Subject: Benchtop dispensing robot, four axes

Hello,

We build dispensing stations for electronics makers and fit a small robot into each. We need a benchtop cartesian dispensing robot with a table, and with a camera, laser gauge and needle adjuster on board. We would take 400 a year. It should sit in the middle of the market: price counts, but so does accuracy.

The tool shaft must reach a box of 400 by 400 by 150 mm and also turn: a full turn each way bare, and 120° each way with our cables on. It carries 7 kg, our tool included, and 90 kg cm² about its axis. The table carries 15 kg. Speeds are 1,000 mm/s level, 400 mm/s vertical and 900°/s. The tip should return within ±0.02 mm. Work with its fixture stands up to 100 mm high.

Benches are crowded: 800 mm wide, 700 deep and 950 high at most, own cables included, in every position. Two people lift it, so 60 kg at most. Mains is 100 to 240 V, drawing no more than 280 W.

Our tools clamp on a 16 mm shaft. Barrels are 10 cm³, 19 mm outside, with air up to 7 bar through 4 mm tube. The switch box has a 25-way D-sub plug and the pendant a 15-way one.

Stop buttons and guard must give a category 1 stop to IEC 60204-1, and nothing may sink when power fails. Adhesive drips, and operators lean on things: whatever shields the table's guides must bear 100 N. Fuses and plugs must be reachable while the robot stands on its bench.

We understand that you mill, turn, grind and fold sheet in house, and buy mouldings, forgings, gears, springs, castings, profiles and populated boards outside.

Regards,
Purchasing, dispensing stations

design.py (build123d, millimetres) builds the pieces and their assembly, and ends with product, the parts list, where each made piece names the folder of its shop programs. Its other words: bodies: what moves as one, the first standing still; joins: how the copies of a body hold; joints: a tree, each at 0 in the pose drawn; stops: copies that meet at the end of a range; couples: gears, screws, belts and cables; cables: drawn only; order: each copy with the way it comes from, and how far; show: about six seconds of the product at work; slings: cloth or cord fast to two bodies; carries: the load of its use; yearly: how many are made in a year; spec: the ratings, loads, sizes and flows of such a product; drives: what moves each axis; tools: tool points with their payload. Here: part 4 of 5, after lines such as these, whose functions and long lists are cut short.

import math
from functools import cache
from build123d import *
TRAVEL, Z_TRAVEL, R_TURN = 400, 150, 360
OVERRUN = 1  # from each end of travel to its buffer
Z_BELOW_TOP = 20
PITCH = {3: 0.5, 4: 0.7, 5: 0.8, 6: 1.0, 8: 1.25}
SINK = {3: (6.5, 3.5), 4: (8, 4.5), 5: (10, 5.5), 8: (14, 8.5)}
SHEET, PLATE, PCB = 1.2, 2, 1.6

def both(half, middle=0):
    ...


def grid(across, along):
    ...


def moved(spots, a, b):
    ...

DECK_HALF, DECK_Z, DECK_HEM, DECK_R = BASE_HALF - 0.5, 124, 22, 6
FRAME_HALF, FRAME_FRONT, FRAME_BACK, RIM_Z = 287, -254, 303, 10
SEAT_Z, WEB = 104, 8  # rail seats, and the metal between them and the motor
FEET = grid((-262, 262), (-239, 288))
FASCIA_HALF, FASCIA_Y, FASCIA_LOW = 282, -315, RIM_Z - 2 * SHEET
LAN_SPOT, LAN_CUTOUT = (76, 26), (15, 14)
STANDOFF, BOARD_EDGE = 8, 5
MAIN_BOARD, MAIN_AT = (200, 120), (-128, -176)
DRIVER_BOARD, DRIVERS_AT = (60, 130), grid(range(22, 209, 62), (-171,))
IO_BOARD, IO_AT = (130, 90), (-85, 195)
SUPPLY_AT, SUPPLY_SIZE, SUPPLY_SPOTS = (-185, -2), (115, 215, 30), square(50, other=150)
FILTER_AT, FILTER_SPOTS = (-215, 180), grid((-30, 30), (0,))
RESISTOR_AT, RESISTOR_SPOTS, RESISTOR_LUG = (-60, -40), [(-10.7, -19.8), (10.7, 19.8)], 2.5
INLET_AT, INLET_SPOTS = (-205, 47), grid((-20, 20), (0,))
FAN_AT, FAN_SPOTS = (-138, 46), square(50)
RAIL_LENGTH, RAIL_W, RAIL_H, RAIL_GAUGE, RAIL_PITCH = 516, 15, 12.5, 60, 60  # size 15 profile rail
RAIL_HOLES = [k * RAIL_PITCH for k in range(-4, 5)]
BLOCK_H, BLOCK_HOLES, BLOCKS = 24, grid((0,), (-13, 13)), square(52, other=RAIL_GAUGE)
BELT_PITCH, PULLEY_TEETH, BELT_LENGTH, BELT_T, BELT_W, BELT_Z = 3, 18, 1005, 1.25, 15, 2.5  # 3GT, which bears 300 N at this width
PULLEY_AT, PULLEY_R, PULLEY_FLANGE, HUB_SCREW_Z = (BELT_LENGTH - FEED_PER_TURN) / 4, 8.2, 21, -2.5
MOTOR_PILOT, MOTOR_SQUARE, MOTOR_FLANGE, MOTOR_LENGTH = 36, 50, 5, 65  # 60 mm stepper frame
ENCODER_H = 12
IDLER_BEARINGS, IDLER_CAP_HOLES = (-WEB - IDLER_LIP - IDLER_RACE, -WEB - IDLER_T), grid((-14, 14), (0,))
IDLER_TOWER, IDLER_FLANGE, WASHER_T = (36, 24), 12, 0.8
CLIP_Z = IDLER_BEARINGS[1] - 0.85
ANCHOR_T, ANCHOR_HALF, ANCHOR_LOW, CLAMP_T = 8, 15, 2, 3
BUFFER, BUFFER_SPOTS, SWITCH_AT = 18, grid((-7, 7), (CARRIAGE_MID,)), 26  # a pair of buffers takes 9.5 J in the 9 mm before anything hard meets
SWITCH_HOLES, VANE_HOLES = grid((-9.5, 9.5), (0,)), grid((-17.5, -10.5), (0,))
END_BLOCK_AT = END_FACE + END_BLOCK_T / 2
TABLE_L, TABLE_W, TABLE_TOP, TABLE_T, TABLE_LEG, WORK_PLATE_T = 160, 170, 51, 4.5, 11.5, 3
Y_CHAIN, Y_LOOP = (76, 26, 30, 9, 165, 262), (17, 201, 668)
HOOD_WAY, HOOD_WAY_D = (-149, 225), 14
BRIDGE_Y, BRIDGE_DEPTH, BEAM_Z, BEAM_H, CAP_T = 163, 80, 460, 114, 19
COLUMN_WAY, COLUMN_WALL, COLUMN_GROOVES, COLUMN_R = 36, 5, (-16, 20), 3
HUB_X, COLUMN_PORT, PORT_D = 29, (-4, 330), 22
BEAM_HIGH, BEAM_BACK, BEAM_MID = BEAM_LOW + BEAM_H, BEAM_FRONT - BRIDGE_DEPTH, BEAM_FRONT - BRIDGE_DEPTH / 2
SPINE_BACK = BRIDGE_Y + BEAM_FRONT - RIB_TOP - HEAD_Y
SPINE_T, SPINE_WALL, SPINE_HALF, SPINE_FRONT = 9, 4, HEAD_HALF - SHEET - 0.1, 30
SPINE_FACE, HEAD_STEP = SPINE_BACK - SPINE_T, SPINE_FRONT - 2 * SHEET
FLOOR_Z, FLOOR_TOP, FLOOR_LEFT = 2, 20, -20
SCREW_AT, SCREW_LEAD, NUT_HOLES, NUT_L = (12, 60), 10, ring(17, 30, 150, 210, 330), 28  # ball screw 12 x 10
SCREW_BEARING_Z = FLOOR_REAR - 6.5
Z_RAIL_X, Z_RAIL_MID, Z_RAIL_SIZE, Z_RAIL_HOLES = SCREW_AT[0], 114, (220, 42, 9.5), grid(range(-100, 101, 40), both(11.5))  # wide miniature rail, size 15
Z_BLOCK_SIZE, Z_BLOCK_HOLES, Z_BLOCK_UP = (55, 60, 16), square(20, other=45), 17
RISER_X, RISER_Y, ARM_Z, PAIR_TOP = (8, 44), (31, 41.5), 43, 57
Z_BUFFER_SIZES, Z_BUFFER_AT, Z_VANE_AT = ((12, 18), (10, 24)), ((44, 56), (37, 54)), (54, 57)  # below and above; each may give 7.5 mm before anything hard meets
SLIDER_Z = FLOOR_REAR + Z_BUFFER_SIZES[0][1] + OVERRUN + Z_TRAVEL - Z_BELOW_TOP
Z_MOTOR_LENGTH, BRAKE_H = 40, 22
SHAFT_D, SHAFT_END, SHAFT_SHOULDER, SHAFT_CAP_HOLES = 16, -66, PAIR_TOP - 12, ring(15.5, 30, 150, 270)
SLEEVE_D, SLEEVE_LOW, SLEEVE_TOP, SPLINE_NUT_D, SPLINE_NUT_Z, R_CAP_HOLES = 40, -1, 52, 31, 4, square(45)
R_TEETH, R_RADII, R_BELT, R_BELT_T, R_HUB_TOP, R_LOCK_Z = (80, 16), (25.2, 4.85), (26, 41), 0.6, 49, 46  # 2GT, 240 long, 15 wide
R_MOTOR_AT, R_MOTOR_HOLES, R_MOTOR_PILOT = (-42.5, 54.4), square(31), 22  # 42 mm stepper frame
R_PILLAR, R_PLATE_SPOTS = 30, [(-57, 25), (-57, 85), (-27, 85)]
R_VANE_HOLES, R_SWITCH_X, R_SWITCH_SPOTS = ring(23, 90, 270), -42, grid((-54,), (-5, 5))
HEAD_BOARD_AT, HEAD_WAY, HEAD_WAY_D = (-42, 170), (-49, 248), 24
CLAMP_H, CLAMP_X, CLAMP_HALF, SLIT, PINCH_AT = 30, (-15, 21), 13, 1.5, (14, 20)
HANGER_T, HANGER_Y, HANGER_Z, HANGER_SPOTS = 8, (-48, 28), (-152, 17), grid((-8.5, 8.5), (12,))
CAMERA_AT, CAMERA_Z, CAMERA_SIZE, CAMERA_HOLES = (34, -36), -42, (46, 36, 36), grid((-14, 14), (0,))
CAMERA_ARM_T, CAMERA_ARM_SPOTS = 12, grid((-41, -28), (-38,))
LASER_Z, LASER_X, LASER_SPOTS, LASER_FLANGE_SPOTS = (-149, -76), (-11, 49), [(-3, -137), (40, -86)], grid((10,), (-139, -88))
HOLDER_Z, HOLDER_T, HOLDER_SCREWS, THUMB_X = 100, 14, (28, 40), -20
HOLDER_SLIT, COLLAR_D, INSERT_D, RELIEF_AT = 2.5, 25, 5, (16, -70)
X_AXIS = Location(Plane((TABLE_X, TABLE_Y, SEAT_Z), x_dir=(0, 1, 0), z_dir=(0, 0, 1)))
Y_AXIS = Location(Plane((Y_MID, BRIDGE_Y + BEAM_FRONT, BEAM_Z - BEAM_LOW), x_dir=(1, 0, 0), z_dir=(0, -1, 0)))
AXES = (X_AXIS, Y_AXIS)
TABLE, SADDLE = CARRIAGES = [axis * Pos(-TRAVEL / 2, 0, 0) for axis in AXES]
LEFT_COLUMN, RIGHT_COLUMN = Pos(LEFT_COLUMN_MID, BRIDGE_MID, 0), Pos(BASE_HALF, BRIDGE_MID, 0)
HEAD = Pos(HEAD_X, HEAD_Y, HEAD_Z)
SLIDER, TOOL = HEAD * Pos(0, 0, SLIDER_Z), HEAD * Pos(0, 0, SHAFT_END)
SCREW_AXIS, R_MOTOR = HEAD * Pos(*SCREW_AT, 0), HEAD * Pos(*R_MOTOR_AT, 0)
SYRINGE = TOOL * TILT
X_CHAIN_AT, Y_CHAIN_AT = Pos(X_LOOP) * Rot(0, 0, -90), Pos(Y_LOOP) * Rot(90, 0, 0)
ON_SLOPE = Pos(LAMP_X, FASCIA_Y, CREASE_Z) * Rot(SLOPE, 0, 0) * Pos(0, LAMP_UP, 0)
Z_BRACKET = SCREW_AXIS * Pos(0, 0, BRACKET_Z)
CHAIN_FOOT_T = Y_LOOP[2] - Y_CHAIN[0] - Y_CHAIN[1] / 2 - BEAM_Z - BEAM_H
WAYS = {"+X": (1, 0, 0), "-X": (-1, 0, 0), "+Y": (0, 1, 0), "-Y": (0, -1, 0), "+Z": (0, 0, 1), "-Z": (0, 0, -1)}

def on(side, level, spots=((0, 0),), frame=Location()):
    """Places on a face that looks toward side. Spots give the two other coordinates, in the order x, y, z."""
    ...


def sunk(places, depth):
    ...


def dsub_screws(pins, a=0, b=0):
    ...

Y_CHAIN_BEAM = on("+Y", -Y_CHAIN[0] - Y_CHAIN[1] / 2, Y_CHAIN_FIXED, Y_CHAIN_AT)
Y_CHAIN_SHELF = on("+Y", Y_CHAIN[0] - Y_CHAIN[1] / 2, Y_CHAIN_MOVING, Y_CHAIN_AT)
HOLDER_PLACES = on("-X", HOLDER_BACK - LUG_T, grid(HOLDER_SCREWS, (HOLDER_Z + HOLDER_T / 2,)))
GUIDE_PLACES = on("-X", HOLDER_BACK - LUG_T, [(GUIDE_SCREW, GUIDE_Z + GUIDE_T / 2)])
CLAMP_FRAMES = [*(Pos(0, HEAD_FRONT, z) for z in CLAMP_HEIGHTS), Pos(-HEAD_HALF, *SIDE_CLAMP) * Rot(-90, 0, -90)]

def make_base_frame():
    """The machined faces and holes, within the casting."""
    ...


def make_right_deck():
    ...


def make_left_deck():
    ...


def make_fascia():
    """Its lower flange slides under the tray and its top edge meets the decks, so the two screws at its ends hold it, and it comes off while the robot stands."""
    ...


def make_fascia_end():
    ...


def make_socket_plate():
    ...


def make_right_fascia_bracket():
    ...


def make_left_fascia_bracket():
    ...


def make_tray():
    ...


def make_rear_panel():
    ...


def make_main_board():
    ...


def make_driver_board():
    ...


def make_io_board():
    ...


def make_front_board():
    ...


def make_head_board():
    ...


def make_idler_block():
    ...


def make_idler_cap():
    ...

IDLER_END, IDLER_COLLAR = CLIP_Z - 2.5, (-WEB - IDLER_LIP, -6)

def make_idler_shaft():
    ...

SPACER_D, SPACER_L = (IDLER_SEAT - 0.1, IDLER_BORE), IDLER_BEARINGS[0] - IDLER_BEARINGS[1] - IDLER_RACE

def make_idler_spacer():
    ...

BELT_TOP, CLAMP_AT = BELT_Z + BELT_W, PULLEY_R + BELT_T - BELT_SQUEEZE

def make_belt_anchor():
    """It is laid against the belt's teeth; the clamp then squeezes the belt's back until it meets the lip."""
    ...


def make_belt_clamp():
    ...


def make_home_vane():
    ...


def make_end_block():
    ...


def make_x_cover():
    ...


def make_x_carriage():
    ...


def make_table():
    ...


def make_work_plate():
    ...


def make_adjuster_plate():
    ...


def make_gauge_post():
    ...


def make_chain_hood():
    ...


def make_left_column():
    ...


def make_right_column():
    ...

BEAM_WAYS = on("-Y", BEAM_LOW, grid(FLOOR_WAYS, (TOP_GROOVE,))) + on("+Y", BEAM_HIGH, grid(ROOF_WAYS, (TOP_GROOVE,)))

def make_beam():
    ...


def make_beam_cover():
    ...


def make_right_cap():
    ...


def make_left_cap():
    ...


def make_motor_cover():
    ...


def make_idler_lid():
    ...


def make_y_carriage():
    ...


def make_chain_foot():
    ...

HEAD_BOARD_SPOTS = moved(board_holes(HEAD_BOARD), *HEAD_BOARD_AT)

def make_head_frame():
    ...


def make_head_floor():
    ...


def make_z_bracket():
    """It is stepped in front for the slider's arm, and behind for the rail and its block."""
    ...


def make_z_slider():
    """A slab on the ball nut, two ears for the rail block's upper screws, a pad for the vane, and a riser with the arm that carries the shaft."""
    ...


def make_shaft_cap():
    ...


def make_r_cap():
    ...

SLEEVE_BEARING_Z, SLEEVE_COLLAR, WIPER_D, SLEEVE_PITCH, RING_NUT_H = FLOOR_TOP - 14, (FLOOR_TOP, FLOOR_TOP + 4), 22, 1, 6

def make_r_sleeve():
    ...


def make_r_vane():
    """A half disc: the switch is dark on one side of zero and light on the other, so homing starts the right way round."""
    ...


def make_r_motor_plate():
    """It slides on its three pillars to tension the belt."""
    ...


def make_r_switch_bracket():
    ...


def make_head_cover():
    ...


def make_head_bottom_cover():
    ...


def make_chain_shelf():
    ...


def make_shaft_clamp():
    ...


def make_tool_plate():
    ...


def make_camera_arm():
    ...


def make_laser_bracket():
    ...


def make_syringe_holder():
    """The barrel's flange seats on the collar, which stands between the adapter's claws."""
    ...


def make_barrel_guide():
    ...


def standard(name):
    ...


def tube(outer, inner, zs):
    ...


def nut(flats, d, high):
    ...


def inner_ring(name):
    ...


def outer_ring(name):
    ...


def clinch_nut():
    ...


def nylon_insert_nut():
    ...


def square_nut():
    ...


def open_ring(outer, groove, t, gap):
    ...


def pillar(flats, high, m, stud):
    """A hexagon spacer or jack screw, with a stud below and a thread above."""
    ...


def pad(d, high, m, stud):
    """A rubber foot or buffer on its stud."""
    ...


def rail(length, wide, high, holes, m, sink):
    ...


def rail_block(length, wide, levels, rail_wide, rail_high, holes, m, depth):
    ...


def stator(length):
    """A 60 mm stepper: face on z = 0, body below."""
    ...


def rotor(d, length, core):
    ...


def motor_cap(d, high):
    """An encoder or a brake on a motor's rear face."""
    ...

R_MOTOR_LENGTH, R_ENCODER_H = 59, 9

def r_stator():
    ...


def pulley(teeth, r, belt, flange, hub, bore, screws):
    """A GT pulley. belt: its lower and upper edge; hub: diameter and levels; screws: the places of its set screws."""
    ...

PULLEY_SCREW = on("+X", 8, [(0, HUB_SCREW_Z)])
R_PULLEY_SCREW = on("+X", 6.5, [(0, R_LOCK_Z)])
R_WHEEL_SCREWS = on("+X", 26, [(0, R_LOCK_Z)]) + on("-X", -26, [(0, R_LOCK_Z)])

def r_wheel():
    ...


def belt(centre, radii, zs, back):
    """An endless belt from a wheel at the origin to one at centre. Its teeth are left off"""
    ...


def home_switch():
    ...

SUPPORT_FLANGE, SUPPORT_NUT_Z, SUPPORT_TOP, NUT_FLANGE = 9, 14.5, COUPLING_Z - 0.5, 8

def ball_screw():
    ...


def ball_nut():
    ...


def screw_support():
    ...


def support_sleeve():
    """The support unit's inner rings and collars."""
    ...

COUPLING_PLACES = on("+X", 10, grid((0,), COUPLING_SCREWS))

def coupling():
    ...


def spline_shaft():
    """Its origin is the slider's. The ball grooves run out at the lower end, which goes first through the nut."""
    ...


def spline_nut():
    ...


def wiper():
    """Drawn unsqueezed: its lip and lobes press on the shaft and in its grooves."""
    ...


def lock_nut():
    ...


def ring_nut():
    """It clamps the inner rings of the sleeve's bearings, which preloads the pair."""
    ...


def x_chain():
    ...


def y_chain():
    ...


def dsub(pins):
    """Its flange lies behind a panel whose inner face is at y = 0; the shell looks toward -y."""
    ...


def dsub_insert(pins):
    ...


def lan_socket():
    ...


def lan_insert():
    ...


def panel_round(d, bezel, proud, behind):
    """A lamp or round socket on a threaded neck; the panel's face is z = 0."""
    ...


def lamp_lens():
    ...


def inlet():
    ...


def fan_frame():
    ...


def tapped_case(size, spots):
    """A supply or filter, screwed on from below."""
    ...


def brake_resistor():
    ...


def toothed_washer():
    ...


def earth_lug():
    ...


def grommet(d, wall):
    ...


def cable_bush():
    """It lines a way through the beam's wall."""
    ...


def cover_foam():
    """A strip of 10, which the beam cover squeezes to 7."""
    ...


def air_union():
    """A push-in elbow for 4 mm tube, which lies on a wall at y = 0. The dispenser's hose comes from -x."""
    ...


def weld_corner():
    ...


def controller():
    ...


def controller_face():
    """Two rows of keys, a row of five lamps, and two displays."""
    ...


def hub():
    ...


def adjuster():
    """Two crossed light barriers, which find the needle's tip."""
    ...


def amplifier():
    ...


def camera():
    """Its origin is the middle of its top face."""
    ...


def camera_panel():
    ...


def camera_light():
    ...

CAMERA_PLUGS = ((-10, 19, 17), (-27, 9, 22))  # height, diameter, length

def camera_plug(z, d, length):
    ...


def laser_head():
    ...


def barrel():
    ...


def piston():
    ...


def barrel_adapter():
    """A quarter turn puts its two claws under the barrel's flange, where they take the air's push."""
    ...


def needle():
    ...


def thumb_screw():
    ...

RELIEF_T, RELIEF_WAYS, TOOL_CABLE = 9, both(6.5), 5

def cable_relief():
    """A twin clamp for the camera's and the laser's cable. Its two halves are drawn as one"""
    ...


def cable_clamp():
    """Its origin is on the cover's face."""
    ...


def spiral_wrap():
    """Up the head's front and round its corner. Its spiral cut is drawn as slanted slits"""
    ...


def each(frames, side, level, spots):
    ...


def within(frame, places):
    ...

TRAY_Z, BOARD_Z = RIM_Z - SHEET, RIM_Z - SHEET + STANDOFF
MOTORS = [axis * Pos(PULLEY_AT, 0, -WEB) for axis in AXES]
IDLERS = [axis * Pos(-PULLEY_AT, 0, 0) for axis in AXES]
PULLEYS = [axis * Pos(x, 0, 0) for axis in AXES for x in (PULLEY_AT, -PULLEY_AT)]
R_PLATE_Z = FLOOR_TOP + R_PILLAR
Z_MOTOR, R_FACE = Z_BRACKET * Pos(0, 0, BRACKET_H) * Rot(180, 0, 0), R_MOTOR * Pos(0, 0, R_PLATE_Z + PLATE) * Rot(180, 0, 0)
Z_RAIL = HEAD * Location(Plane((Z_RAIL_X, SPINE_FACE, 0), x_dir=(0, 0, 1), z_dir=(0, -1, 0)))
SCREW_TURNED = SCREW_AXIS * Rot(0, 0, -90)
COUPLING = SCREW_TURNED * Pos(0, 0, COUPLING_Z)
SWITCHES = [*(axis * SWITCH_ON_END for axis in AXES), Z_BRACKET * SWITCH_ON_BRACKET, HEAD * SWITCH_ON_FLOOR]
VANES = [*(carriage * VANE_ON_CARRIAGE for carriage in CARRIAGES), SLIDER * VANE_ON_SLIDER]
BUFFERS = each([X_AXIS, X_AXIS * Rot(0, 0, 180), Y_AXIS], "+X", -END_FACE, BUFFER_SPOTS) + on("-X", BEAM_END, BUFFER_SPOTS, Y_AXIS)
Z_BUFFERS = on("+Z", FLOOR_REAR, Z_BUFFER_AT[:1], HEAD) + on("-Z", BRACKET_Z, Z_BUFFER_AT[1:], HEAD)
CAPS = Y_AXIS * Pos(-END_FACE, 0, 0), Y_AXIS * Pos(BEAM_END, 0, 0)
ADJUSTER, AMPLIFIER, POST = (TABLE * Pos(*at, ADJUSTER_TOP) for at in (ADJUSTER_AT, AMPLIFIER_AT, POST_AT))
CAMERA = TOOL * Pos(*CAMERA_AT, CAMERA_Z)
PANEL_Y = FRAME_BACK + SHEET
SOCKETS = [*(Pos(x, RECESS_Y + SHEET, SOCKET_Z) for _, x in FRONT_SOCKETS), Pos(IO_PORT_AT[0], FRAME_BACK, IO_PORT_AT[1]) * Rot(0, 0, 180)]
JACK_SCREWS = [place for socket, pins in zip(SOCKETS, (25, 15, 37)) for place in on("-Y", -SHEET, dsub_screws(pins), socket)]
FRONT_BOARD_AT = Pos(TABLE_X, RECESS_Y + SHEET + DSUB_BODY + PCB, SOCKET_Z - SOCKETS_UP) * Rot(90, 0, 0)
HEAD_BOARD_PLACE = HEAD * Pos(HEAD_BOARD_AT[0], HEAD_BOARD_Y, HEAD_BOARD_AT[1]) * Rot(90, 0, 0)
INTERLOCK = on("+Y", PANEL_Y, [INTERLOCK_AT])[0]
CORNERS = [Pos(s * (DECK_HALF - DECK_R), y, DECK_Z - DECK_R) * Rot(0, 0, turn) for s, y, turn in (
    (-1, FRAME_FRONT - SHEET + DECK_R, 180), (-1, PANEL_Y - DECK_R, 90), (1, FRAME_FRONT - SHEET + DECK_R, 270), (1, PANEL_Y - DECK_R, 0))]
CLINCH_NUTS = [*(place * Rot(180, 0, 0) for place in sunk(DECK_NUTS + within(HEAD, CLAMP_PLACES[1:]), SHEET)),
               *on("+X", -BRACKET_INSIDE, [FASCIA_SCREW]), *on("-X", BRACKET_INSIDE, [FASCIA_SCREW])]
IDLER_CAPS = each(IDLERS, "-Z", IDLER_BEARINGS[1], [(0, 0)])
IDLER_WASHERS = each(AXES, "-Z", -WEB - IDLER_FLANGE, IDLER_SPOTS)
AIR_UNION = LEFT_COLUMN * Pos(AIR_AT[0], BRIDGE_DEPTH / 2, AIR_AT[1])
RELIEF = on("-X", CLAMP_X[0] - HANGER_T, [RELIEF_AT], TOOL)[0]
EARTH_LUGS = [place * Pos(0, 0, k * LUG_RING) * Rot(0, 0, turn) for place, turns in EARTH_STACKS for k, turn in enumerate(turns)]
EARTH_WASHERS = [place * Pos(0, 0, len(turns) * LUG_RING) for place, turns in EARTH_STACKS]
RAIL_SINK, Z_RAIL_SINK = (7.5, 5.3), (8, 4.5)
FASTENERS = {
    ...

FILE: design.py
    "Camera screw": ("ISO4762 M3x14", on("+Z", CAMERA_ARM_T - SINK[3][1], CAMERA_HOLES, CAMERA)),
    "Laser screw": ("ISO7380 M4x8", on("-Y", HANGER_Y[1] - PLATE, LASER_SPOTS, TOOL) + on("+X", CLAMP_X[0] + PLATE, LASER_FLANGE_SPOTS, TOOL)),

    "Relief screw": ("ISO7380 M4x14", sunk([RELIEF], -RELIEF_T)),
    "Holder screw": ("ISO4762 M4x14", within(SYRINGE, HOLDER_PLACES + GUIDE_PLACES)),
}


def fitted(name):
    kind, places = FASTENERS[name]
    return copies(standard(kind), places)


def copies(piece, places):
    return [place * piece for place in places]


if __name__ == "__main__":
    assembly = Compound(children=[
        Location() * make_base_frame(),  # Base frame-1
        *copies(pad(26, RIM_Z, 8, 13), on("-Z", RIM_Z, FEET)),  # Foot
        Location() * make_left_deck(),  # Left deck-1
        Location() * make_right_deck(),  # Right deck-1
        *copies(weld_corner(), CORNERS),  # Weld corner
        *copies(clinch_nut(), CLINCH_NUTS),  # Clinch nut
        Pos(*HOOD_WAY, DECK_Z) * grommet(HOOD_WAY_D, SHEET),  # Grommet-1
        Location() * make_fascia(),  # Fascia-1
        *copies(make_fascia_end(), [Pos(-FASCIA_HALF, 0, 0), Pos(FASCIA_HALF - SHEET, 0, 0)]),  # Fascia end
        Location() * make_socket_plate(),  # Socket plate-1
        Location() * make_left_fascia_bracket(),  # Left fascia bracket-1
        Location() * make_right_fascia_bracket(),  # Right fascia bracket-1
        SOCKETS[0] * dsub(25),  # Switch box socket-1
        SOCKETS[0] * dsub_insert(25),  # Switch box contacts-1
        SOCKETS[1] * dsub(15),  # Pendant socket-1
        SOCKETS[1] * dsub_insert(15),  # Pendant contacts-1
        SOCKETS[2] * dsub(37),  # IO socket-1
        SOCKETS[2] * dsub_insert(37),  # IO contacts-1
        *copies(pillar(4.75, 4.8, 3, 6), JACK_SCREWS),  # Jack screw
        FRONT_BOARD_AT * make_front_board(),  # Front board-1
        Pos(LAN_SPOT[0], FASCIA_Y, LAN_SPOT[1]) * lan_socket(),  # LAN socket-1
        Pos(LAN_SPOT[0], FASCIA_Y, LAN_SPOT[1]) * lan_insert(),  # LAN contacts-1
        ON_SLOPE * panel_round(8, 11, 2, 16),  # Lamp-1
        ON_SLOPE * lamp_lens(),  # Lamp lens-1
        ON_SLOPE * Pos(0, 0, -SHEET - 2) * nut(10, 8, 2),  # Lamp nut-1
        Pos(0, 0, TRAY_Z) * make_tray(),  # Tray-1
        Pos(*SUPPLY_AT, RIM_Z) * tapped_case(SUPPLY_SIZE, SUPPLY_SPOTS),  # Power supply-1
        Pos(*FILTER_AT, RIM_Z) * tapped_case((74, 52, 30), FILTER_SPOTS),  # Mains filter-1
        Pos(*RESISTOR_AT, RIM_Z) * brake_resistor(),  # Brake resistor-1
        *copies(nut(5.5, 3, 2.4), on("+Z", RIM_Z + RESISTOR_LUG, moved(RESISTOR_SPOTS, *RESISTOR_AT))),  # Resistor nut
        *copies(earth_lug(), EARTH_LUGS),  # Earth lug
        *copies(toothed_washer(), EARTH_WASHERS),  # Earth washer
        *copies(nut(7, 4, 3.2), sunk(EARTH_WASHERS[:4], -0.5)),  # Earth nut
        Pos(*MAIN_AT, BOARD_Z) * make_main_board(),  # Main board-1
        *copies(make_driver_board(), on("+Z", BOARD_Z, DRIVERS_AT)),  # Driver board
        Pos(*IO_AT, BOARD_Z) * make_io_board(),  # IO board-1
        Pos(0, FRAME_BACK, 0) * make_rear_panel(),  # Rear panel-1
        Pos(INLET_AT[0], PANEL_Y, INLET_AT[1]) * inlet(),  # Mains inlet-1
        *copies(nut(5.5, 3, 2.4), on("-Y", FRAME_BACK, moved(INLET_SPOTS, *INLET_AT))),  # Inlet nut
        on("+Y", FRAME_BACK, [FAN_AT])[0] * fan_frame(),  # Fan-1
        INTERLOCK * panel_round(16, 20, 10.8, 14),  # Interlock socket-1
        INTERLOCK * Pos(0, 0, -SHEET - 3) * nut(19, 16, 3),  # Interlock nut-1
        *copies(rail(RAIL_LENGTH, RAIL_W, RAIL_H, grid(RAIL_HOLES, (0,)), 4, RAIL_SINK), each(AXES, "+Z", 0, grid((0,), both(RAIL_GAUGE / 2)))),  # Rail
        *copies(rail_block(40, 34, (4.5, BLOCK_H), RAIL_W, RAIL_H, BLOCK_HOLES, 4, 6.5), each(CARRIAGES, "+Z", 0, BLOCKS)),  # Rail block
        *copies(stator(MOTOR_LENGTH), MOTORS),  # Motor stator
        *copies(rotor(8, MOTOR_LENGTH, 34), MOTORS),  # Motor rotor
        *copies(motor_cap(46, ENCODER_H), sunk(MOTORS, MOTOR_LENGTH)),  # Motor encoder
        *copies(pulley(PULLEY_TEETH, PULLEY_R, (BELT_Z, BELT_TOP), PULLEY_FLANGE, (16, (IDLER_COLLAR[1], 1)), 8, PULLEY_SCREW), PULLEYS),  # Pulley
        *copies(belt((2 * PULLEY_AT, 0), (PULLEY_R, PULLEY_R), (BELT_Z, BELT_TOP), BELT_T), IDLERS),  # Belt
        *copies(make_idler_block(), each(IDLERS, "-Z", -WEB, [(0, 0)])),  # Idler block
        *copies(make_idler_shaft(), IDLERS),  # Idler shaft
        *copies(make_idler_spacer(), sunk(IDLERS, SPACER_L - IDLER_BEARINGS[0])),  # Idler spacer
        *copies(inner_ring("698"), [idler * Pos(0, 0, z) for idler in IDLERS for z in IDLER_BEARINGS]),  # Idler inner ring
        *copies(outer_ring("698"), [idler * Pos(0, 0, z) for idler in IDLERS for z in IDLER_BEARINGS]),  # Idler outer ring
        *copies(open_ring(12.3, 6, 0.7, 5.3), sunk(IDLERS, -CLIP_Z)),  # Idler clip
        *copies(make_idler_cap(), IDLER_CAPS),  # Idler cap
        *copies(tube(9, 4.3, (0, WASHER_T)), IDLER_WASHERS),  # Idler washer
        *copies(make_belt_anchor(), CARRIAGES),  # Belt anchor
        *copies(make_belt_clamp(), [carriage * Pos(0, CLAMP_AT + CLAMP_T, 0) for carriage in CARRIAGES]),  # Belt clamp
        *copies(home_switch(), SWITCHES),  # Home switch
        *copies(nut(5.5, 3, 2.4), on("-Z", -PLATE, SWITCH_HOLES, SWITCHES[3])),  # Switch nut
        *copies(make_home_vane(), VANES),  # Home vane
        *copies(pad(10, BUFFER, 4, 6), BUFFERS),  # Buffer
        *copies(make_end_block(), [X_AXIS * Pos(-END_BLOCK_AT, 0, 0), X_AXIS * Pos(END_BLOCK_AT, 0, 0) * Rot(0, 0, 180)]),  # End block
        X_AXIS * make_x_cover(),  # X cover-1
        TABLE * make_x_carriage(),  # X carriage-1
        TABLE * make_table(),  # Table-1
        TABLE * Pos(0, 0, TABLE_TOP) * make_work_plate(),  # Work plate-1
        TABLE * Pos(0, 0, TABLE_TOP) * make_adjuster_plate(),  # Adjuster plate-1
        POST * make_gauge_post(),  # Gauge post-1
        ADJUSTER * adjuster(),  # Needle adjuster-1
        AMPLIFIER * amplifier(),  # Adjuster amplifier-1
        X_CHAIN_AT * x_chain(),  # X chain-1
        Pos(0, 0, DECK_Z) * make_chain_hood(),  # Chain hood-1
        LEFT_COLUMN * make_left_column(),  # Left column-1
        RIGHT_COLUMN * make_right_column(),  # Right column-1
        LEFT_COLUMN * controller(),  # Laser controller-1
        LEFT_COLUMN * controller_face(),  # Controller display-1
        LEFT_COLUMN * hub(),  # Network hub-1
        on("+Y", BRIDGE_DEPTH / 2, [COLUMN_PORT], LEFT_COLUMN)[0] * grommet(PORT_D, COLUMN_WALL),  # Column grommet-1
        AIR_UNION * air_union(),  # Air union-1
        Y_AXIS * make_beam(),  # Beam-1
        Y_AXIS * make_beam_cover(),  # Beam cover-1
        *copies(cable_bush(), within(Y_AXIS, BEAM_WAYS)),  # Cable bush
        CAPS[0] * make_left_cap(),  # Left cap-1
        CAPS[0] * cover_foam(),  # Cover foam-1
        CAPS[1] * make_right_cap(),  # Right cap-1
        Y_AXIS * Pos(PULLEY_AT, 0, BEAM_BACK) * make_motor_cover(),  # Motor cover-1
        Y_AXIS * Pos(0, 0, BEAM_BACK) * make_idler_lid(),  # Idler lid-1
        SADDLE * make_y_carriage(),  # Y carriage-1
        Y_CHAIN_AT * y_chain(),  # Y chain-1
        Y_CHAIN_AT * Pos(0, -Y_CHAIN[0] - Y_CHAIN[1] / 2, 0) * make_chain_foot(),  # Chain foot-1
        *copies(square_nut(), sunk(Y_CHAIN_BEAM, CHAIN_FOOT_T + 2)),  # Groove nut
        HEAD * make_head_frame(),  # Head frame-1
        on("+Y", SPINE_BACK, [HEAD_WAY], HEAD)[0] * grommet(HEAD_WAY_D, SPINE_T),  # Head grommet-1
        HEAD * make_head_floor(),  # Head floor-1
        HEAD * make_head_cover(),  # Head cover-1
        HEAD * make_head_bottom_cover(),  # Head bottom cover-1
        HEAD * make_chain_shelf(),  # Chain shelf-1
        *copies(nylon_insert_nut(), [place * Rot(180, 0, 0) for place in sunk(Y_CHAIN_SHELF, PLATE)]),  # Shelf nut
        *copies(cable_clamp(), within(HEAD, CLAMP_FRAMES)),  # Cable clamp
        HEAD * spiral_wrap(),  # Spiral wrap-1
        HEAD_BOARD_PLACE * make_head_board(),  # Head board-1
        *copies(pillar(5.5, STANDOFF, 3, 6), on("-Y", SPINE_FACE, HEAD_BOARD_SPOTS, HEAD)),  # Board pillar
        Z_RAIL * Pos(Z_RAIL_MID, 0, 0) * rail(*Z_RAIL_SIZE, Z_RAIL_HOLES, 4, Z_RAIL_SINK),  # Z rail-1
        Z_RAIL * Pos(SLIDER_Z + Z_BLOCK_UP, 0, 0) * rail_block(*Z_BLOCK_SIZE[:2], (3.4, Z_BLOCK_SIZE[2]), *Z_RAIL_SIZE[1:], Z_BLOCK_HOLES, 4, 5),  # Z block-1
        SLIDER * make_z_slider(),  # Z slider-1
        Z_BRACKET * make_z_bracket(),  # Z bracket-1
        Z_BUFFERS[0] * pad(*Z_BUFFER_SIZES[0], 4, 6),  # Z buffer-1
        Z_BUFFERS[1] * pad(*Z_BUFFER_SIZES[1], 4, 6),  # Z top buffer-1
        SCREW_TURNED * ball_screw(),  # Ball screw-1
        SLIDER * Pos(*SCREW_AT, 0) * ball_nut(),  # Ball nut-1
        Z_BRACKET * screw_support(),  # Screw support-1
        Z_BRACKET * support_sleeve(),  # Support sleeve-1
        Z_BRACKET * Pos(0, 0, SUPPORT_NUT_Z) * nut(14, 8, 4),  # Support nut-1
        SCREW_AXIS * Pos(0, 0, SCREW_BEARING_Z) * inner_ring("626"),  # Screw inner ring-1
        SCREW_AXIS * Pos(0, 0, SCREW_BEARING_Z) * outer_ring("626"),  # Screw outer ring-1
        COUPLING * coupling(),  # Coupling-1
        Z_MOTOR * stator(Z_MOTOR_LENGTH),  # Z stator-1
        Z_MOTOR * Rot(0, 0, 90) * rotor(8, Z_MOTOR_LENGTH, 34),  # Z rotor-1
        Z_MOTOR * Pos(0, 0, -Z_MOTOR_LENGTH) * motor_cap(54, BRAKE_H),  # Z brake-1
        Z_MOTOR * Pos(0, 0, -Z_MOTOR_LENGTH - BRAKE_H) * motor_cap(46, ENCODER_H),  # Z encoder-1
        SLIDER * spline_shaft(),  # Spline shaft-1
        *copies(inner_ring("71901"), [SLIDER * Pos(0, 0, SHAFT_SHOULDER + 6 * k) for k in (0, 1)]),  # Shaft inner ring
        *copies(outer_ring("71901"), [SLIDER * Pos(0, 0, SHAFT_SHOULDER + 6 * k) for k in (0, 1)]),  # Shaft outer ring
        SLIDER * Pos(0, 0, PAIR_TOP) * lock_nut(),  # Lock nut-1
        SLIDER * Pos(0, 0, PAIR_TOP) * make_shaft_cap(),  # Shaft cap-1
        HEAD * Pos(0, 0, SPLINE_NUT_Z) * spline_nut(),  # Spline nut-1
        HEAD * make_r_sleeve(),  # R sleeve-1
        *copies(inner_ring("71808"), [HEAD * Pos(0, 0, SLEEVE_BEARING_Z + 7 * k) for k in (0, 1)]),  # Sleeve inner ring
        *copies(outer_ring("71808"), [HEAD * Pos(0, 0, SLEEVE_BEARING_Z + 7 * k) for k in (0, 1)]),  # Sleeve outer ring
        HEAD * Pos(0, 0, SLEEVE_BEARING_Z - RING_NUT_H) * ring_nut(),  # Sleeve nut-1
        HEAD * wiper(),  # Wiper-1
        HEAD * Pos(0, 0, FLOOR_TOP) * make_r_cap(),  # R cap-1
        HEAD * r_wheel(),  # R wheel-1
        HEAD * Pos(0, 0, R_HUB_TOP) * make_r_vane(),  # R vane-1
        HEAD * belt(R_MOTOR_AT, R_RADII, R_BELT, R_BELT_T),  # R belt-1
        HEAD * Pos(0, 0, FLOOR_TOP) * make_r_switch_bracket(),  # R switch bracket-1
        *copies(pillar(7, R_PILLAR, 4, 8), on("+Z", FLOOR_TOP, R_PLATE_SPOTS, HEAD)),  # R pillar
        HEAD * Pos(0, 0, R_PLATE_Z) * make_r_motor_plate(),  # R motor plate-1
        R_FACE * r_stator(),  # R stator-1
        R_FACE * rotor(5, R_MOTOR_LENGTH, 22),  # R rotor-1
        R_FACE * Pos(0, 0, -R_MOTOR_LENGTH) * motor_cap(36, R_ENCODER_H),  # R encoder-1
        R_MOTOR * pulley(R_TEETH[1], R_RADII[1], R_BELT, 14, (13, (R_BELT[1] + 1.5, R_HUB_TOP)), 5, R_PULLEY_SCREW),  # R pulley-1
        TOOL * make_shaft_clamp(),  # Shaft clamp-1
        TOOL * make_tool_plate(),  # Tool plate-1
        TOOL * make_camera_arm(),  # Camera arm-1
        CAMERA * camera(),  # Camera-1
        CAMERA * camera_panel(),  # Camera panel-1
        CAMERA * camera_light(),  # Camera light-1
        CAMERA * camera_plug(*CAMERA_PLUGS[0]),  # Camera plug-1
        CAMERA * camera_plug(*CAMERA_PLUGS[1]),  # Light plug-1
        TOOL * make_laser_bracket(),  # Laser bracket-1
        TOOL * laser_head(),  # Laser head-1
        RELIEF * cable_relief(),  # Cable relief-1
        SYRINGE * make_syringe_holder(),  # Syringe holder-1
        on("+Y", 7, [(THUMB_X, HOLDER_Z + HOLDER_T / 2)], SYRINGE)[0] * tube(INSERT_D, 4, (-5, 0)),  # Holder insert-1
        SYRINGE * make_barrel_guide(),  # Barrel guide-1
        on("-Y", -7, [(THUMB_X, HOLDER_Z + HOLDER_T / 2)], SYRINGE)[0] * thumb_screw(),  # Thumb screw-1
        SYRINGE * barrel(),  # Syringe barrel-1
        SYRINGE * Pos(0, 0, 62) * piston(),  # Syringe piston-1
        SYRINGE * barrel_adapter(),  # Barrel adapter-1
        SYRINGE * needle(),  # Needle-1
        *fitted("Rail screw"),  # Rail screw
        *fitted("Block screw"),  # Block screw
        *fitted("Motor screw"),  # Motor screw
        *fitted("Idler screw"),  # Idler screw
        *fitted("X tension screw"),  # X tension screw
        *fitted("Y tension screw"),  # Y tension screw
        *fitted("Idler cap screw"),  # Idler cap screw
        *fitted("Pulley screw"),  # Pulley screw
        *fitted("Anchor screw"),  # Anchor screw
        *fitted("Belt screw"),  # Belt screw
        *fitted("Vane screw"),  # Vane screw
        *fitted("Switch screw"),  # Switch screw
        *fitted("End block screw"),  # End block screw
        *fitted("X cover screw"),  # X cover screw
        *fitted("Table screw"),  # Table screw
        *fitted("Table dowel"),  # Table dowel
        *fitted("Work plate screw"),  # Work plate screw
        *fitted("Adjuster plate screw"),  # Adjuster plate screw
        *fitted("Post screw"),  # Post screw
        *fitted("Adjuster screw"),  # Adjuster screw
        *fitted("Amplifier screw"),  # Amplifier screw
        *fitted("X chain deck screw"),  # X chain deck screw
        *fitted("X chain plate screw"),  # X chain plate screw
        *fitted("Hood screw"),  # Hood screw
        *fitted("Deck screw"),  # Deck screw
        *fitted("Fascia bracket screw"),  # Fascia bracket screw
        *fitted("Fascia screw"),  # Fascia screw
        *fitted("Tray screw"),  # Tray screw
        *fitted("Supply screw"),  # Supply screw
        *fitted("Resistor screw"),  # Resistor screw
        *fitted("Standoff"),  # Standoff
        *fitted("Earth stud"),  # Earth stud
        *fitted("Panel stud"),  # Panel stud
        *fitted("Deck stud"),  # Deck stud
        *fitted("Earth screw"),  # Earth screw
        *fitted("Board screw"),  # Board screw
        *fitted("Panel screw"),  # Panel screw
        *fitted("Inlet screw"),  # Inlet screw
        *fitted("Fan screw"),  # Fan screw
        *fitted("Left column bolt"),  # Left column bolt
        *fitted("Left column dowel"),  # Left column dowel
        *fitted("Right column bolt"),  # Right column bolt
        *fitted("Right column dowel"),  # Right column dowel
        *fitted("Column top dowel"),  # Column top dowel
        *fitted("Cap dowel"),  # Cap dowel
        *fitted("Bridge bolt"),  # Bridge bolt
        *fitted("Cap screw"),  # Cap screw
        *fitted("Beam back screw"),  # Beam back screw
        *fitted("Column box screw"),  # Column box screw
        *fitted("Air union screw"),  # Air union screw
        *fitted("Y chain beam screw"),  # Y chain beam screw
        *fitted("Y chain shelf screw"),  # Y chain shelf screw
        *fitted("Head bolt"),  # Head bolt
        *fitted("Head dowel"),  # Head dowel
        *fitted("Frame dowel"),  # Frame dowel
        *fitted("Z rail screw"),  # Z rail screw
        *fitted("Z block screw"),  # Z block screw
        *fitted("Floor bolt"),  # Floor bolt
        *fitted("Z bracket bolt"),  # Z bracket bolt
        *fitted("Support screw"),  # Support screw
        *fitted("Ball nut screw"),  # Ball nut screw
        *fitted("Coupling screw"),  # Coupling screw
        *fitted("Shaft cap screw"),  # Shaft cap screw
        *fitted("R cap screw"),  # R cap screw
        *fitted("R plate screw"),  # R plate screw
        *fitted("R bracket screw"),  # R bracket screw
        *fitted("R motor screw"),  # R motor screw
        *fitted("R wheel screw"),  # R wheel screw
        *fitted("Head board screw"),  # Head board screw
        *fitted("Shelf screw"),  # Shelf screw
        *fitted("Head bottom screw"),  # Head bottom screw
        *fitted("Head cover screw"),  # Head cover screw
        *fitted("Cable clamp screw"),  # Cable clamp screw
        *fitted("Pinch screw"),  # Pinch screw
        *fitted("Shaft set screw"),  # Shaft set screw
        *fitted("Tool plate screw"),  # Tool plate screw
        *fitted("Tool dowel"),  # Tool dowel
        *fitted("Camera screw"),  # Camera screw
        *fitted("Laser screw"),  # Laser screw
        *fitted("Relief screw"),  # Relief screw
        *fitted("Holder screw"),  # Holder screw
    ])

# The pieces

ALUMINIUM, EXTRUDED, STEEL, GALVANISED = "aluminium 6061-T6", "aluminium 6063-T6", "steel DC01", "galvanised steel DX51D"
WHITE, BLUE, BLACK = "#eef0f2 paint", "#2c3d63 paint", "#1d1e21 paint"
SATIN, DYED = "#d9d5cc anodised aluminium", "#1d1e21 anodised aluminium"


def made(material, finish, *names):
    return {name: {"folder": name.lower().replace(" ", "_"), "material": material, "finish": finish} for name in names}


def bought(name, material, finish, grams=None, threads=(), **more):
    return {"bought": name, "material": material, "finish": finish, **({"grams": grams} if grams else {}), **({"threads": threads} if threads else {}), **more}


def threads(places, d, depth, male=False, pitch=None):
    return [{"male": male, "d": d, "pitch": pitch or PITCH[d], "from": list(place.position), "to": list(deep.position)} for place, deep in zip(places, sunk(places, depth))]


def stud(d, length, pitch=None, level=0):
    return threads(on("+Z", level), d, length, True, pitch)


GUIDE, Z_GUIDE = "linear guide, size 15, short block", "wide miniature linear guide, size 15, preloaded, 199 N m in roll and 57 N m in pitch and yaw"
MOTOR, Z_STEPPER, R_STEPPER = (f"five-phase stepper motor, {kind}, five leads, for 48 V, with encoder"
                               for kind in ("60 mm, 1.4 N m, 2.4 A", "60 mm, 0.65 N m, 2.4 A, with 0.8 N m spring brake 24 V", "42 mm, 0.5 N m, 1.8 A"))
SLEEVE_PAIR, SHAFT_PAIR = (f"angular-contact ball bearing {size}, sealed, matched back to back with light preload" for size in (71808, 71901))
BALL_SCREW, SUPPORT, SPLINE = "ball screw 12 x 10 with flanged nut", "angular-contact support unit FK8", "ball spline, preloaded, 16 mm shaft, nut 31 x 50 with two flats"
SMART_CAMERA, GAUGE = "smart camera, power over Ethernet 48 V 6 W, with ring light", "laser gauge controller 24 V 7 W"
LAMP, LAN = "indicator light, green, 24 V 10 mA", "RJ45 feed-through coupler"
SOCKET_NAMES = {"Switch box": 25, "Pendant": 15, "IO": 37}

PIECES = {
    **made("aluminium A356", "#3a3d42 paint", "Base frame"),
    **made(STEEL, WHITE, "Left deck", "Right deck", "Head cover", "Head bottom cover", "Motor cover", "Idler lid"),
    **made("structural steel S355", WHITE, "X cover"),
    **made("structural steel S355", "zinc steel", "Shaft cap"),
    **made(STEEL, BLUE, "Fascia", "Fascia end", "Socket plate"),
    **made(STEEL, BLACK, "Chain hood"),
    **made(STEEL, "zinc steel", "Left fascia bracket", "Right fascia bracket", "Home vane", "Belt clamp", "Idler cap", "R cap", "R vane", "R motor plate", "R switch bracket", "Chain shelf", "Laser bracket"),
    **made(GALVANISED, "zinc steel", "Tray", "Rear panel"),
    **made(EXTRUDED, SATIN, "Table", "Left column", "Right column", "Beam", "Beam cover", "Left cap", "Right cap"),
    **made(EXTRUDED, "aluminium", "Head frame"),
    **made(ALUMINIUM, "aluminium", "Idler block", "Idler spacer", "Belt anchor", "End block", "Y carriage", "Chain foot", "Head floor", "Z bracket", "Z slider", "Shaft clamp", "Tool plate"),
    **made(ALUMINIUM, SATIN, "X carriage"),
    **made(ALUMINIUM, DYED, "Work plate", "Adjuster plate", "Gauge post", "Camera arm", "Barrel guide"),
    **made("acetal (POM)", "#1d1e21 plastic", "Syringe holder"),
    **made("steel C45", "steel", "Idler shaft", "R sleeve"),
    **made("FR4", "green plastic", "Main board", "Driver board", "IO board", "Front board", "Head board"),
    **{name: {"bought": kind} for name, (kind, _) in FASTENERS.items()},
    "Clinch nut": {"bought": "CLINCH M3"}, "Earth nut": {"bought": "ISO4032 M4"}, "Inlet nut": {"bought": "ISO4032 M3"}, "Switch nut": {"bought": "ISO4032 M3"},
    "Resistor nut": {"bought": "ISO4032 M3"}, "Shelf nut": {"bought": "ISO10511 M4"}, "Idler clip": {"bought": "DIN6799 6"}, "Idler washer": {"bought": "ISO7089 M4"}, "Holder insert": {"bought": "INSERT M4x5"},
    **{f"{name} {ring} ring": {"bought": f"BEARING {size}"} for name, size in (("Idler", 698), ("Screw", 626)) for ring in ("inner", "outer")},
    "Sleeve inner ring": bought(SLEEVE_PAIR, "bearing steel 100Cr6", "steel", 15), "Sleeve outer ring": bought(SLEEVE_PAIR, "bearing steel 100Cr6", "steel", 18),
    "Shaft inner ring": bought(SHAFT_PAIR, "bearing steel 100Cr6", "steel", 4), "Shaft outer ring": bought(SHAFT_PAIR, "bearing steel 100Cr6", "steel", 7),
    "Sleeve nut": bought("thin bearing lock nut M40 x 1", "steel", "blackened steel", threads=threads(on("+Z", RING_NUT_H), SLEEVE_D, RING_NUT_H, pitch=SLEEVE_PITCH)),
    "Foot": bought("rubber foot 26 x 10 on an M8 stud", "rubber NBR", "black rubber", threads=stud(8, 13)),
    "Buffer": bought("urethane buffer 10 x 18 on an M4 stud", "TPU", "black rubber", threads=stud(4, 6)),
    "Z buffer": bought("urethane buffer 12 x 18 on an M4 stud", "TPU", "black rubber", threads=stud(4, 6)),
    "Z top buffer": bought("urethane buffer 10 x 24 on an M4 stud", "TPU", "black rubber", threads=stud(4, 6)),
    "Weld corner": bought("weld-in ball corner R6", STEEL, WHITE),
    "Grommet": bought("grommet for a 14 mm hole", "rubber", "black rubber"),
    "Column grommet": bought("grommet for a 22 mm hole in a 5 mm wall", "rubber", "black rubber"),
    "Head grommet": bought("grommet for a 24 mm hole in a 9 mm wall", "rubber", "black rubber"),
    "Cable bush": bought("nylon cable bush 20 x 11", "PA6", "black plastic"),
    "Cover foam": bought("self-adhesive foam strip 60 x 10 x 3", "foam", "black rubber"),
    "Air union": bought("push-in elbow union for 4 mm tube, 10 bar", "PBT-GF30", "#c9ccd1 plastic"),
    "Cable relief": bought("twin clamp for two 5 mm cables", "PA6", "black plastic"),
    "Groove nut": bought("square nut DIN 557 M4", "steel", "zinc steel", threads=threads(on("+Z", 0), 4, 3.2)),
    "Jack screw": bought("D-sub jack screw M3", "brass", "nickel", threads=stud(3, 6)),
    "Board pillar": bought("hexagon pillar M3 x 8", "brass", "nickel", threads=stud(3, 6) + threads(on("+Z", STANDOFF), 3, STANDOFF - 1.5)),
    "R pillar": bought("hexagon pillar M4 x 30", "steel", "zinc steel", threads=stud(4, 8) + threads(on("+Z", R_PILLAR), 4, R_PILLAR - 1.5)),
    **{f"{name} socket": bought(f"D-sub socket, {pins} ways", "steel", "nickel", pins // 2 + 3, threads(on("-Y", 0, dsub_screws(pins)), 3, 5.5)) for name, pins in SOCKET_NAMES.items()},
    **{f"{name} contacts": bought(f"D-sub socket, {pins} ways", "PBT-GF30", "black plastic") for name, pins in SOCKET_NAMES.items()},
    "LAN socket": bought(LAN, "PC", "nickel"), "LAN contacts": bought(LAN, "PBT-GF30", "black plastic"),
    "Lamp": bought(LAMP, "brass", "chrome", 5, stud(8, 16, 0.75)), "Lamp lens": bought(LAMP, "PC", "#2fbf8a plastic"),
    "Lamp nut": bought("panel nut M8 x 0.75", "brass", "nickel", threads=threads(on("+Z", 2), 8, 2, pitch=0.75)),
    "Interlock socket": bought("round panel socket M16, 4 ways", "zinc", "nickel", 20, stud(16, 14, 1)),
    "Interlock nut": bought("panel nut M16 x 1", "brass", "nickel", threads=threads(on("+Z", 3), 16, 3, pitch=1)),
    "Power supply": bought("enclosed power supply with terminal cover, 100 to 240 V in, 48 V 7.3 A out", "aluminium", "aluminium", 760, threads(on("-Z", 0, SUPPLY_SPOTS), 4, 6)),

    "Mains filter": bought("mains filter 250 V 6 A", "steel", "nickel", 190, threads(on("-Z", 0, FILTER_SPOTS), 4, 6)),
    "Brake resistor": bought("aluminium-housed resistor 15 ohm, rated 50 W", "aluminium", "aluminium", 30),
    "Mains inlet": bought("IEC C14 inlet 250 V with two-pole switch and 5 A fuse", "PA6", "black plastic", 45),
    "Earth lug": bought("ring terminal M4, bent upright", "copper", "tin"), "Earth washer": bought("toothed lock washer DIN 6797 A 4.3", "spring steel", "zinc steel"),
    "Fan": bought("fan 60 x 25, 24 V 2 W", "PBT-GF30", "black plastic", 55, threads(on("+Z", 0, FAN_SPOTS), 4, 10)),
    "Rail": bought(GUIDE, "bearing steel 100Cr6", "steel", 645),
    "Rail block": bought(GUIDE, "bearing steel 100Cr6", "steel", 110, threads(on("+Z", BLOCK_H, BLOCK_HOLES), 4, 6.5)),
    "Z rail": bought(Z_GUIDE, "stainless steel 420", "steel", 630),
    "Z block": bought(Z_GUIDE, "stainless steel 420", "steel", 140, threads(on("+Z", Z_BLOCK_SIZE[2], Z_BLOCK_HOLES), 4, 5)),
    "Motor stator": bought(MOTOR, "steel", BLACK, 700), "Motor rotor": bought(MOTOR, "steel", "steel", 300), "Motor encoder": bought(MOTOR, "PC", "black plastic", 30),
    "Z stator": bought(Z_STEPPER, "steel", BLACK, 430), "Z rotor": bought(Z_STEPPER, "steel", "steel", 180),
    "Z brake": bought(Z_STEPPER, "steel", "blackened steel", 280), "Z encoder": bought(Z_STEPPER, "PC", "black plastic", 30),
    "R stator": bought(R_STEPPER, "steel", BLACK, 370, threads(on("+Z", 0, R_MOTOR_HOLES), 3, 5)),
    "R rotor": bought(R_STEPPER, "steel", "steel", 120), "R encoder": bought(R_STEPPER, "PC", "black plastic", 15),
    "Pulley": bought("timing pulley 3GT, 18 teeth, bore 8", "aluminium", "aluminium", threads=threads(PULLEY_SCREW, 3, 4)),
    "R pulley": bought("timing pulley 2GT, 16 teeth, bore 5", "aluminium", "aluminium", threads=threads(R_PULLEY_SCREW, 3, 4)),
    "R wheel": bought("timing pulley 2GT, 80 teeth, bore 40", "aluminium", "aluminium", threads=threads(R_WHEEL_SCREWS, 3, 6) + threads(on("+Z", R_HUB_TOP, R_VANE_HOLES), 3, 6)),
    "Belt": bought("timing belt 3GT, 1005 x 15", "rubber CR", "black rubber"), "R belt": bought("timing belt 2GT, 240 x 15", "rubber CR", "black rubber"),
    "Home switch": bought("slotted optical switch 24 V 15 mA", "PBT-GF30", "black plastic", 3),
    "Ball screw": bought(BALL_SCREW, "bearing steel 100Cr6", "steel", threads=stud(8, 6, 1, SUPPORT_TOP)), "Ball nut": bought(BALL_SCREW, "bearing steel 100Cr6", "steel"),
    "Screw support": bought(SUPPORT, "steel", "blackened steel"), "Support sleeve": bought(SUPPORT, "steel", "steel"),
    "Support nut": bought("bearing lock nut M8 x 1", "steel", "blackened steel", threads=threads(on("+Z", 4), 8, 4, pitch=1)),
    "Coupling": bought("slit coupling 20 x 22, bores 6 and 8", "aluminium", "aluminium", threads=threads(COUPLING_PLACES, 3, 6)),
    "Spline shaft": bought(SPLINE, "bearing steel 100Cr6", "steel", threads=stud(12, 9, 1, PAIR_TOP + 9)), "Spline nut": bought(SPLINE, "bearing steel 100Cr6", "steel"),
    "Lock nut": bought("bearing lock nut M12 x 1", "steel", "blackened steel", threads=threads(on("+Z", 8), 12, 8, pitch=1)),
    "Wiper": bought("wiper for a 16 mm spline shaft, 22 outside", "rubber NBR", "black rubber"),
    # Each chain is a row of stiff links on pins, round cables that bend with it
    "X chain": bought("harnessed cable chain 16 x 20, R37, with plugs at both ends", "PA6", "#1d1e21 plastic", flexible=True),
    "Y chain": bought("harnessed cable chain 26 x 30, R76, with air tube, and plugs at both ends", "PA6", "#1d1e21 plastic", flexible=True),
    "Cable clamp": bought("cable clamp for a 16 mm bundle", "PA6", "#c9ccd1 plastic"),
    "Spiral wrap": bought("spiral wrap 16 mm", "LDPE", "#d3d7de plastic", flexible=True),
    "Laser controller": bought(GAUGE, "ABS", "#e4e4e0 plastic", 380), "Controller display": bought(GAUGE, "PC", "#23262d plastic"),
    "Laser head": bought("laser displacement head, 30 mm range", "aluminium", BLACK, 120, threads(on("-Y", HANGER_Y[1], LASER_SPOTS), 4, 8)),
    "Network hub": bought("network hub with power over Ethernet, 5 ports, 24 V in, 3 W and 15 W for its ports", "steel", "#d9d5cc paint", 300),
    "Needle adjuster": bought("needle adjuster, two crossed light barriers", "aluminium", BLACK, 180),
    "Adjuster amplifier": bought("fibre amplifier 24 V 1 W, two channels", "PC", "#4a4640 plastic", 50),
    "Camera": bought(SMART_CAMERA, "zinc", "#f0cf1a paint", 140, threads(on("+Z", 0, CAMERA_HOLES), 3, 7)), "Camera panel": bought(SMART_CAMERA, "PC", "#1d1e21 plastic"),
    "Camera light": bought(SMART_CAMERA, "aluminium", BLACK, 80), "Camera plug": bought(SMART_CAMERA, "brass", "nickel", 25), "Light plug": bought(SMART_CAMERA, "PA6", "#8a4a22 plastic"),
    "Thumb screw": bought("knurled knob 18 on an M4 x 14 stud", "steel", "blackened steel", threads=stud(4, 14)),
    "Syringe barrel": bought("syringe barrel 10 cm3, Luer lock", "PP", "#cfd2d4 plastic"), "Syringe piston": bought("syringe piston 10 cm3", "HDPE", "white plastic"),
    "Barrel adapter": bought("air adapter with bayonet for a 10 cm3 barrel, 7 bar", "acetal (POM)", "#c4c7cc plastic"), "Needle": bought("dispensing needle 20 G x 13, Luer lock", "PP", "#b9bcc2 plastic"),
}


# What moves together

def named(piece, *numbers):
    """The names of copies: those numbered, else all of a fastener, else the only one."""
    return [f"{piece}-{k}" for k in numbers or range(1, len(FASTENERS[piece][1]) + 1 if piece in FASTENERS else 2)]


def every(*pieces):
    return [copy for piece in pieces for copy in named(piece)]


KIT = {"Rail": 2, "Rail screw": 18, "Rail block": 4, "Block screw": 8, "Motor screw": 4, "Idler screw": 2, "Idler washer": 2, "Idler cap screw": 2, "Idler inner ring": 2, "Idler outer ring": 2,
       "Anchor screw": 2, "Belt screw": 2, "Vane screw": 2, "Switch screw": 2}  # copies on each axis, where there are several


def kit(k, *pieces):
    """The copies on axis k: 0 for X, 1 for Y, 2 for Z and 3 for R."""
    return [copy for piece in pieces for copy in named(piece, *range(k * KIT.get(piece, 1) + 1, (k + 1) * KIT.get(piece, 1) + 1))]


RIDERS = ("Rail block", "Block screw", "Belt anchor", "Anchor screw", "Belt clamp", "Belt screw", "Home vane", "Vane screw")
BODIES = {
    "frame": [],
    "table": kit(0, *RIDERS) + every("X carriage", "Table", "Table screw", "Table dowel", "Work plate", "Work plate screw", "Adjuster plate", "Adjuster plate screw", "Gauge post",
                                     "Post screw", "Needle adjuster", "Adjuster screw", "Adjuster amplifier", "Amplifier screw", "X chain plate screw"),
    "head": kit(1, *RIDERS) + kit(2, "Motor screw", "Home switch", "Switch screw") + kit(3, "Home switch", "Switch screw") + named("Clinch nut", 5, 6) + named("R pillar", 1, 2, 3)
    + named("Cable clamp", 1, 2, 3) + named("Board pillar", 1, 2, 3, 4) + named("Sleeve outer ring", 1, 2) + named("Switch nut", 1, 2) + named("Shelf nut", 1, 2)
    + every("Y carriage", "Head bolt", "Head dowel", "Head frame", "Head floor", "Floor bolt", "Head cover", "Head cover screw", "Head bottom cover", "Head bottom screw", "Chain shelf",
            "Shelf screw", "Y chain shelf screw", "Cable clamp screw", "Spiral wrap", "Head board", "Head board screw", "Z rail", "Z rail screw", "Z bracket", "Z bracket bolt",
            "Screw support", "Support screw", "Screw outer ring", "Z stator", "Z brake", "Z encoder", "R cap", "R cap screw", "R belt", "R motor plate", "R plate screw", "R stator",
            "R encoder", "R motor screw", "R switch bracket", "R bracket screw", "Frame dowel", "Head grommet", "Z buffer", "Z top buffer"),
    "slider": kit(2, "Home vane", "Vane screw") + named("Shaft outer ring", 1, 2) + every("Z slider", "Z block", "Z block screw", "Ball nut", "Ball nut screw", "Shaft cap", "Shaft cap screw"),
    "tool": named("Shaft inner ring", 1, 2) + every("Spline shaft", "Lock nut", "Shaft clamp", "Pinch screw", "Shaft set screw", "Tool plate", "Tool plate screw", "Tool dowel", "Camera arm", "Camera",
                                                    "Camera panel", "Camera light", "Camera plug", "Light plug", "Camera screw", "Laser bracket", "Laser head", "Laser screw", "Syringe holder",
                                                    "Barrel guide", "Holder screw", "Holder insert", "Cable relief", "Relief screw", "Thumb screw", "Syringe barrel", "Syringe piston", "Barrel adapter", "Needle"),
    "ball screw": every("Ball screw", "Support sleeve", "Support nut", "Screw inner ring", "Coupling", "Coupling screw", "Z rotor"),
    "R sleeve": kit(3, "Vane screw") + named("Sleeve inner ring", 1, 2) + every("R sleeve", "Spline nut", "Sleeve nut", "Wiper", "R wheel", "R wheel screw", "R vane"),
    "R motor": every("R rotor", "R pulley") + named("Pulley screw", 5),
    **{f"{axis} motor": kit(k, "Motor rotor") + kit(2 * k, "Pulley", "Pulley screw") for k, axis in enumerate("XY")},
    **{f"{axis} idler": kit(k, "Idler shaft", "Idler inner ring", "Idler clip") + kit(2 * k + 1, "Pulley", "Pulley screw") for k, axis in enumerate("XY")},
}


def joined(how, host, guests):
    return [[guest, host, how] for guest in guests]


JOINS = [
    *joined("weld", "Fascia-1", named("Fascia end", 1, 2) + named("Socket plate")),
    *joined("weld", "Left deck-1", named("Weld corner", 1, 2)), *joined("weld", "Right deck-1", named("Weld corner", 3, 4)),
    *joined("press", "Left deck-1", named("Clinch nut", 1, 2, 3, 4) + named("Deck stud")), *joined("press", "Head cover-1", named("Clinch nut", 5, 6)),
    ["Clinch nut-7", "Left fascia bracket-1", "press"], ["Clinch nut-8", "Right fascia bracket-1", "press"],
    *joined("press", "Tray-1", every("Standoff", "Earth stud")), *joined("press", "Rear panel-1", every("Panel stud")),
    ["Holder insert-1", "Syringe holder-1", "press"],  # set with heat
    *joined("press", "Base frame-1", every("Left column dowel", "Right column dowel")),
    ["Column top dowel-1", "Left column-1", "press"], ["Column top dowel-2", "Right column-1", "press"], *joined("press", "Beam-1", every("Cap dowel") + named("Cable bush", 1, 2, 3, 4)),
    *joined("press", "X carriage-1", every("Table dowel")), *joined("press", "Y carriage-1", every("Head dowel")), *joined("press", "Head frame-1", every("Frame dowel")),
    *joined("press", "Shaft clamp-1", named("Tool dowel", 1, 2)), *joined("press", "Camera arm-1", named("Tool dowel", 3, 4)),
    *(join for k in (0, 1) for join in joined("press", *kit(k, "Idler shaft"), kit(k, "Idler inner ring"))),
    *joined("press", "R sleeve-1", named("Sleeve inner ring", 1, 2) + named("Wiper")), *joined("press", "Head floor-1", named("Sleeve outer ring", 1, 2)),
    *joined("press", "Spline shaft-1", named("Shaft inner ring", 1, 2)), *joined("press", "Z slider-1", named("Shaft outer ring", 1, 2)),
    *joined("press", "Ball screw-1", every("Screw inner ring")),
    # The needle holds by its Luer lock and the adapter by its bayonet, and the piston slides as the barrel empties
    *joined("press", "Syringe barrel-1", every("Needle", "Barrel adapter", "Syringe piston")),
    *joined("solder", "Front board-1", every("Switch box socket", "Pendant socket")),
    ["Cover foam-1", "Left cap-1", "glue"], ["LAN socket-1", "Fascia-1", "snap"], ["Shaft clamp-1", "Spline shaft-1", "clamp"], ["Syringe holder-1", "Syringe barrel-1", "clamp"],
    *joined("clamp", "Spiral wrap-1", named("Cable clamp", 1, 2, 3)),
]


def way(place):
    return [round(value, 4) for value in place.z_axis.direction]


def hinge(name, carrier, place, **more):
    return {"name": name, "type": "hinge", "on": carrier, "moves": name, "at": list(place.position), "axis": way(place), **more}


def slide(name, carrier, body, place, axis, low, high):
    return {"name": name, "type": "slide", "on": carrier, "moves": body, "at": list(place.position), "axis": axis, "range": [low - OVERRUN, high + OVERRUN]}


JOINTS = [
    slide("X", "frame", "table", TABLE * Pos(0, 0, RAIL_H), WAYS["+Y"], 0, TRAVEL),
    slide("Y", "frame", "head", SADDLE * Pos(0, 0, RAIL_H), WAYS["+X"], 0, TRAVEL),
    slide("Z", "head", "slider", Z_RAIL * Pos(SLIDER_Z + Z_BLOCK_UP, 0, Z_RAIL_SIZE[2]), WAYS["+Z"], Z_BELOW_TOP - Z_TRAVEL, Z_BELOW_TOP),
    # The bare shaft has this range, and the controller stores its whole turns. With the camera's and the laser's cables and the air tube on it, the controller keeps R within 135 degrees
    # each way: the bundle's hanging loop gives that slack, and the half-disc vane shows the way home.
    hinge("R", "slider", SLIDER * Pos(0, 0, SHAFT_SHOULDER + 6), moves="tool", range=[-R_TURN, R_TURN]),
    *(hinge(name, "frame", pulley_at * Pos(0, 0, -WEB - 8)) for name, pulley_at in zip(("X motor", "X idler", "Y motor", "Y idler"), PULLEYS)),
    hinge("ball screw", "head", Z_BRACKET), hinge("R sleeve", "head", HEAD * Pos(0, 0, FLOOR_TOP - 7)), hinge("R motor", "head", R_FACE),
]
STOPS = [{"joint": joint["name"], "at": at, "between": [mover, buffer]} for joint, mover, buffers in zip(
    JOINTS, every("X carriage", "Y carriage", "Z slider"), (named("Buffer", 1, 3), named("Buffer", 5, 7), every("Z buffer", "Z top buffer"))) for at, buffer in zip(joint["range"], buffers)]
